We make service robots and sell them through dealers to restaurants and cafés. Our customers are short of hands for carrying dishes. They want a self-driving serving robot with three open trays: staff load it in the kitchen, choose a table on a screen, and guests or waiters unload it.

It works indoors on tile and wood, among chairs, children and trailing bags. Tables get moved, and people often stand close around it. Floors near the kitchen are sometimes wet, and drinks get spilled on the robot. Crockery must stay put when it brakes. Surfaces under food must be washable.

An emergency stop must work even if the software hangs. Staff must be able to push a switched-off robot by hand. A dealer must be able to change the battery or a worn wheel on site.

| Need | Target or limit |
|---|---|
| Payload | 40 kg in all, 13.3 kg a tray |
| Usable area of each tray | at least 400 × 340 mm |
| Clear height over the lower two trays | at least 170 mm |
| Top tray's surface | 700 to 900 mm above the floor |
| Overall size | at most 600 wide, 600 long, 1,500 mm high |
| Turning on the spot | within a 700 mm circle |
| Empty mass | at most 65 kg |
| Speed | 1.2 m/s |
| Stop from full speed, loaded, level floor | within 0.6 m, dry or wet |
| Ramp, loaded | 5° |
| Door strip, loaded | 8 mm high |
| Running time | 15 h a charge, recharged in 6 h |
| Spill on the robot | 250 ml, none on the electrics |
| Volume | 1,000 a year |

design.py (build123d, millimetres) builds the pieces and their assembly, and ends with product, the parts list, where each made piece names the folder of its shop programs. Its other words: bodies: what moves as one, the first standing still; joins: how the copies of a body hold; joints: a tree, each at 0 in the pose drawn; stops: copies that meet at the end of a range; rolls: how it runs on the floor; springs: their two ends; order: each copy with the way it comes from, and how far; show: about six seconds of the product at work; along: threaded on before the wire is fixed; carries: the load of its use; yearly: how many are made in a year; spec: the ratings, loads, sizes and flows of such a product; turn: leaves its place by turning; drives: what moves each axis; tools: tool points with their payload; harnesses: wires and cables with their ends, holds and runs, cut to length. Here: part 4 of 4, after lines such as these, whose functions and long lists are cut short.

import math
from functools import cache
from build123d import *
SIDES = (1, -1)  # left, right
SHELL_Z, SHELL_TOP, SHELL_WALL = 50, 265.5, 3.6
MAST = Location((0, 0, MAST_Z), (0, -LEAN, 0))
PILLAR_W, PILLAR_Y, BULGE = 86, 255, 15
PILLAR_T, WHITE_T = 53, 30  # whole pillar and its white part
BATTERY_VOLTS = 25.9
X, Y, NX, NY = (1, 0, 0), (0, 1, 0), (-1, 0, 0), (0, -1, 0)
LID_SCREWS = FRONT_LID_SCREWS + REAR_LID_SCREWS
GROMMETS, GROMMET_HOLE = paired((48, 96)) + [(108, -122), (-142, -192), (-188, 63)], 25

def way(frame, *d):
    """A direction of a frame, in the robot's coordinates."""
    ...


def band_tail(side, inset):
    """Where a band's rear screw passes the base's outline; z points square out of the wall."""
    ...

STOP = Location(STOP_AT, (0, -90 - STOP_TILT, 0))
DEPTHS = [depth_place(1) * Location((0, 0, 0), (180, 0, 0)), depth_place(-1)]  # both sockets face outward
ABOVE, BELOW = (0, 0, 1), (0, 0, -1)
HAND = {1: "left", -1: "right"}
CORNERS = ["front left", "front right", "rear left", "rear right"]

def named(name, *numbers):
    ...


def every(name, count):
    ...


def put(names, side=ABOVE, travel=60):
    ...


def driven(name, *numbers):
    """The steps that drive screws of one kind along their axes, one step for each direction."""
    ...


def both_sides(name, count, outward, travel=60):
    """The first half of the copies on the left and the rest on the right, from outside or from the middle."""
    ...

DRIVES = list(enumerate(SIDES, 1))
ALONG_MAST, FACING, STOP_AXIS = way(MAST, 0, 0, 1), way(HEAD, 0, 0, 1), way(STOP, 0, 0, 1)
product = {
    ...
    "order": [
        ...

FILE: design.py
        put("Battery pad-1", travel=150), put("Brake resistor-1"), *driven("Resistor screw"),
        put(every("Spacer post", 6), travel=90), *driven("Lower post screw"),
        put(every("Shelf standoff", 4), travel=110), put("Slot shelf-1", travel=70), *driven("Shelf screw"),
        {"group": "upper plate", "steps": [
            {"put": ["Upper plate-1"]}, put(every("Foot nut", 4), BELOW), put(every("Grommet", len(GROMMETS))), put(every("Tray post", 4)), *driven("Tray post screw")]},
        put("@upper plate"),
        {"group": "lidar", "steps": [{"put": ["Lidar plate-1"]}, put(every("Short standoff", 4)), put("Lidar-1"), *driven("Lidar screw")]},
        put("@lidar", BELOW, 180), *driven("Lidar plate screw"),
        *[{"group": f"{HAND[s]} foot", "steps": [{"put": [f"{HAND[s].title()} arch foot-1"]}, put(named("Dowel", 2 * k - 1, 2 * k), (0, s, 0))]} for k, s in DRIVES],
        put("@left foot"), put("@right foot"), *driven("Upper post screw"), *driven("Foot screw"),
        put("Battery-1", travel=200),
        {"group": "battery cover", "steps": [{"put": ["Battery cover-1"]}, put("Battery pad-2", BELOW)]}, put("@battery cover"), *driven("Battery cover screw"),
        put("Fan-1"), *driven("Fan screw"),
        put(every("Board standoff", 8) + every("Deck standoff", len(LID_SCREWS))), put(["Power board-1", "Motion board-1"]), *driven("Board screw"),
        put(["Motor driver-1", "Computer-1"]), *driven("Case screw"),
        {"group": "depth cameras", "steps": [{"put": ["Camera bracket-1"]}, *[put(f"Depth camera-{k}", way(place, 1, 0, 0)) for k, place in enumerate(DEPTHS, 1)], *driven("Depth camera screw")]},
        put("@depth cameras"), *driven("Camera bracket screw"),
        *[{"group": f"{HAND[s]} band", "steps": [{"put": [f"{HAND[s].title()} band-1"]}, put(f"Band insert-{k}", (0, -s, 0))]} for k, s in DRIVES],
        {"group": "shell", "steps": [
            {"put": ["Base shell-1"]}, *[put(f"Insert-{k}", way(band_tail(s, 0), 0, 0, 1)) for k, s in DRIVES], put(every("Camera window", 2), X),
            put("@left band", Y, 280), put("@right band", NY, 280), *both_sides("Band washer", 2, False), *driven("Band screw"), *driven("Band tail screw")]},
        {"put": ["@shell"], "path": [(0, 0, 40), (-8, 0, 50), (0, 0, 260)]}, put(every("Drain hose", 4), BELOW, 240),
        {"group": "rear panel", "steps": [
            {"put": ["Rear panel-1"]}, put(every("Panel nut", 4)), put(["Main switch-1", "Main switch rocker-1"], NX), put("Charging socket-1", X), put("Socket nut-1", NX),
            put(["Brake release switch-1", "Brake release rocker-1"], NX), put("Dock block-1", NX), *driven("Dock screw")]},
        put("@rear panel", NX), *driven("Panel screw"),
        put("Skirt-1", BELOW, 120), *driven("Skirt screw"),
        {"group": "arch", "steps": [
            {"put": ["Arch-1"]}, *both_sides("Rivet nut", 20, False), put([*every("Arch grommet", 2), "Head bracket-1"], ALONG_MAST), *driven("Head bracket screw"), put("Marker camera-1"), *driven("Marker camera screw"),
            put("Lens collar-1")]},
        put("@arch", ALONG_MAST, 130), *driven("Arch screw"),
        *[{"put": [f"{HAND[s].title()} inner cover-1"], "turn": {"at": (0, s * (PILLAR_Y - PILLAR_T), SHELL_TOP + 1), "axis": X, "angle": s * 15}, "path": [(0, -s * 36, 0), (400, 0, 0)]} for s in SIDES], *driven("Inner cover screw"),
        put("Bridge cover-1", way(MAST, 0, 0, -1)), *driven("Bridge cover screw"),
        {"group": "head back", "steps": [
            {"put": ["Head back-1"]}, put([*every("Speaker", 2), *every("Aerial", 2), "Head board-1"], FACING), *driven("Speaker screw"), *driven("Head board screw")]},
        put("@head back", FACING), *driven("Head back screw"),
        *[step for length in ("Lower", "Long", "Upper") for step in both_sides(f"{length} pillar cover", 2, True)],
        put("Left shoulder cover-1", Y, 160), put("Right shoulder cover-1", NY, 160), *driven("Cover screw"),
        {"group": "neck", "steps": [
            {"put": ["Neck-1"]}, put(["Emergency stop body-1", "Emergency stop button-1"], STOP_AXIS),
            put("Emergency stop nut-1", way(STOP, 0, 0, -1), 100), put("Emergency stop contacts-1", way(STOP, 0, 0, -1), 100)]},
        put("@neck", NX, 140), *driven("Neck screw"),
        {"put": ["Marker window-1"], "path": [(0, 0, 4), (-100, 0, 0)]},  # pressed straight down onto the lens collar
        put("Head surround-1", FACING, 80), *driven("Head screw"), put(["Display-1", "Screen glass-1"], FACING),
        *[{"group": f"{end} lid", "steps": [{"put": [f"{end.title()} lid-1"]}, put(f"{end.title()} gasket-1", BELOW), put(named("Post grommet", 2 * k - 1, 2 * k))]} for k, end in enumerate(("front", "rear"), 1)],
        put("@front lid"), {"put": ["@rear lid"], "path": [(0, 0, 38), (-320, 0, 0)]}, *driven("Lid screw"),
        *both_sides("Short spacer", 12, False), *both_sides("Tray bracket", 4, False), *driven("Bracket screw"), put(every("Tray support", 2)),
        put("Low tray-1"), *driven("Low tray screw"), put("Low mat-1"),
        *[step for k, four in ((1, range(1, 5)), (2, range(5, 9))) for step in (put(f"Tray-{k}"), *driven("Tray screw", *four), put(named("Tray nut", *four), BELOW), put(f"Mat-{k}"))],
    ],
    "show": [
        {"move": {"roll": 900}, "seconds": 2.5},
        {"light": True, "seconds": 0.5},
        {"move": {"left suspension": 10, "right suspension": 10}, "seconds": 0.4},
        {"move": {"left suspension": 0, "right suspension": 0}, "seconds": 0.4},
        {"move": {f"{corner} swivel": 180 for corner in CORNERS}, "seconds": 0.7},
        {"move": {"roll": 0}, "seconds": 2.5},
        {"move": {"emergency stop": 4}, "seconds": 0.3},
    ],
    "spec": {"size": [None, 540, 1320], "grams": 55000, "volts": BATTERY_VOLTS, "watts": 45, "run_hours": 15},
}
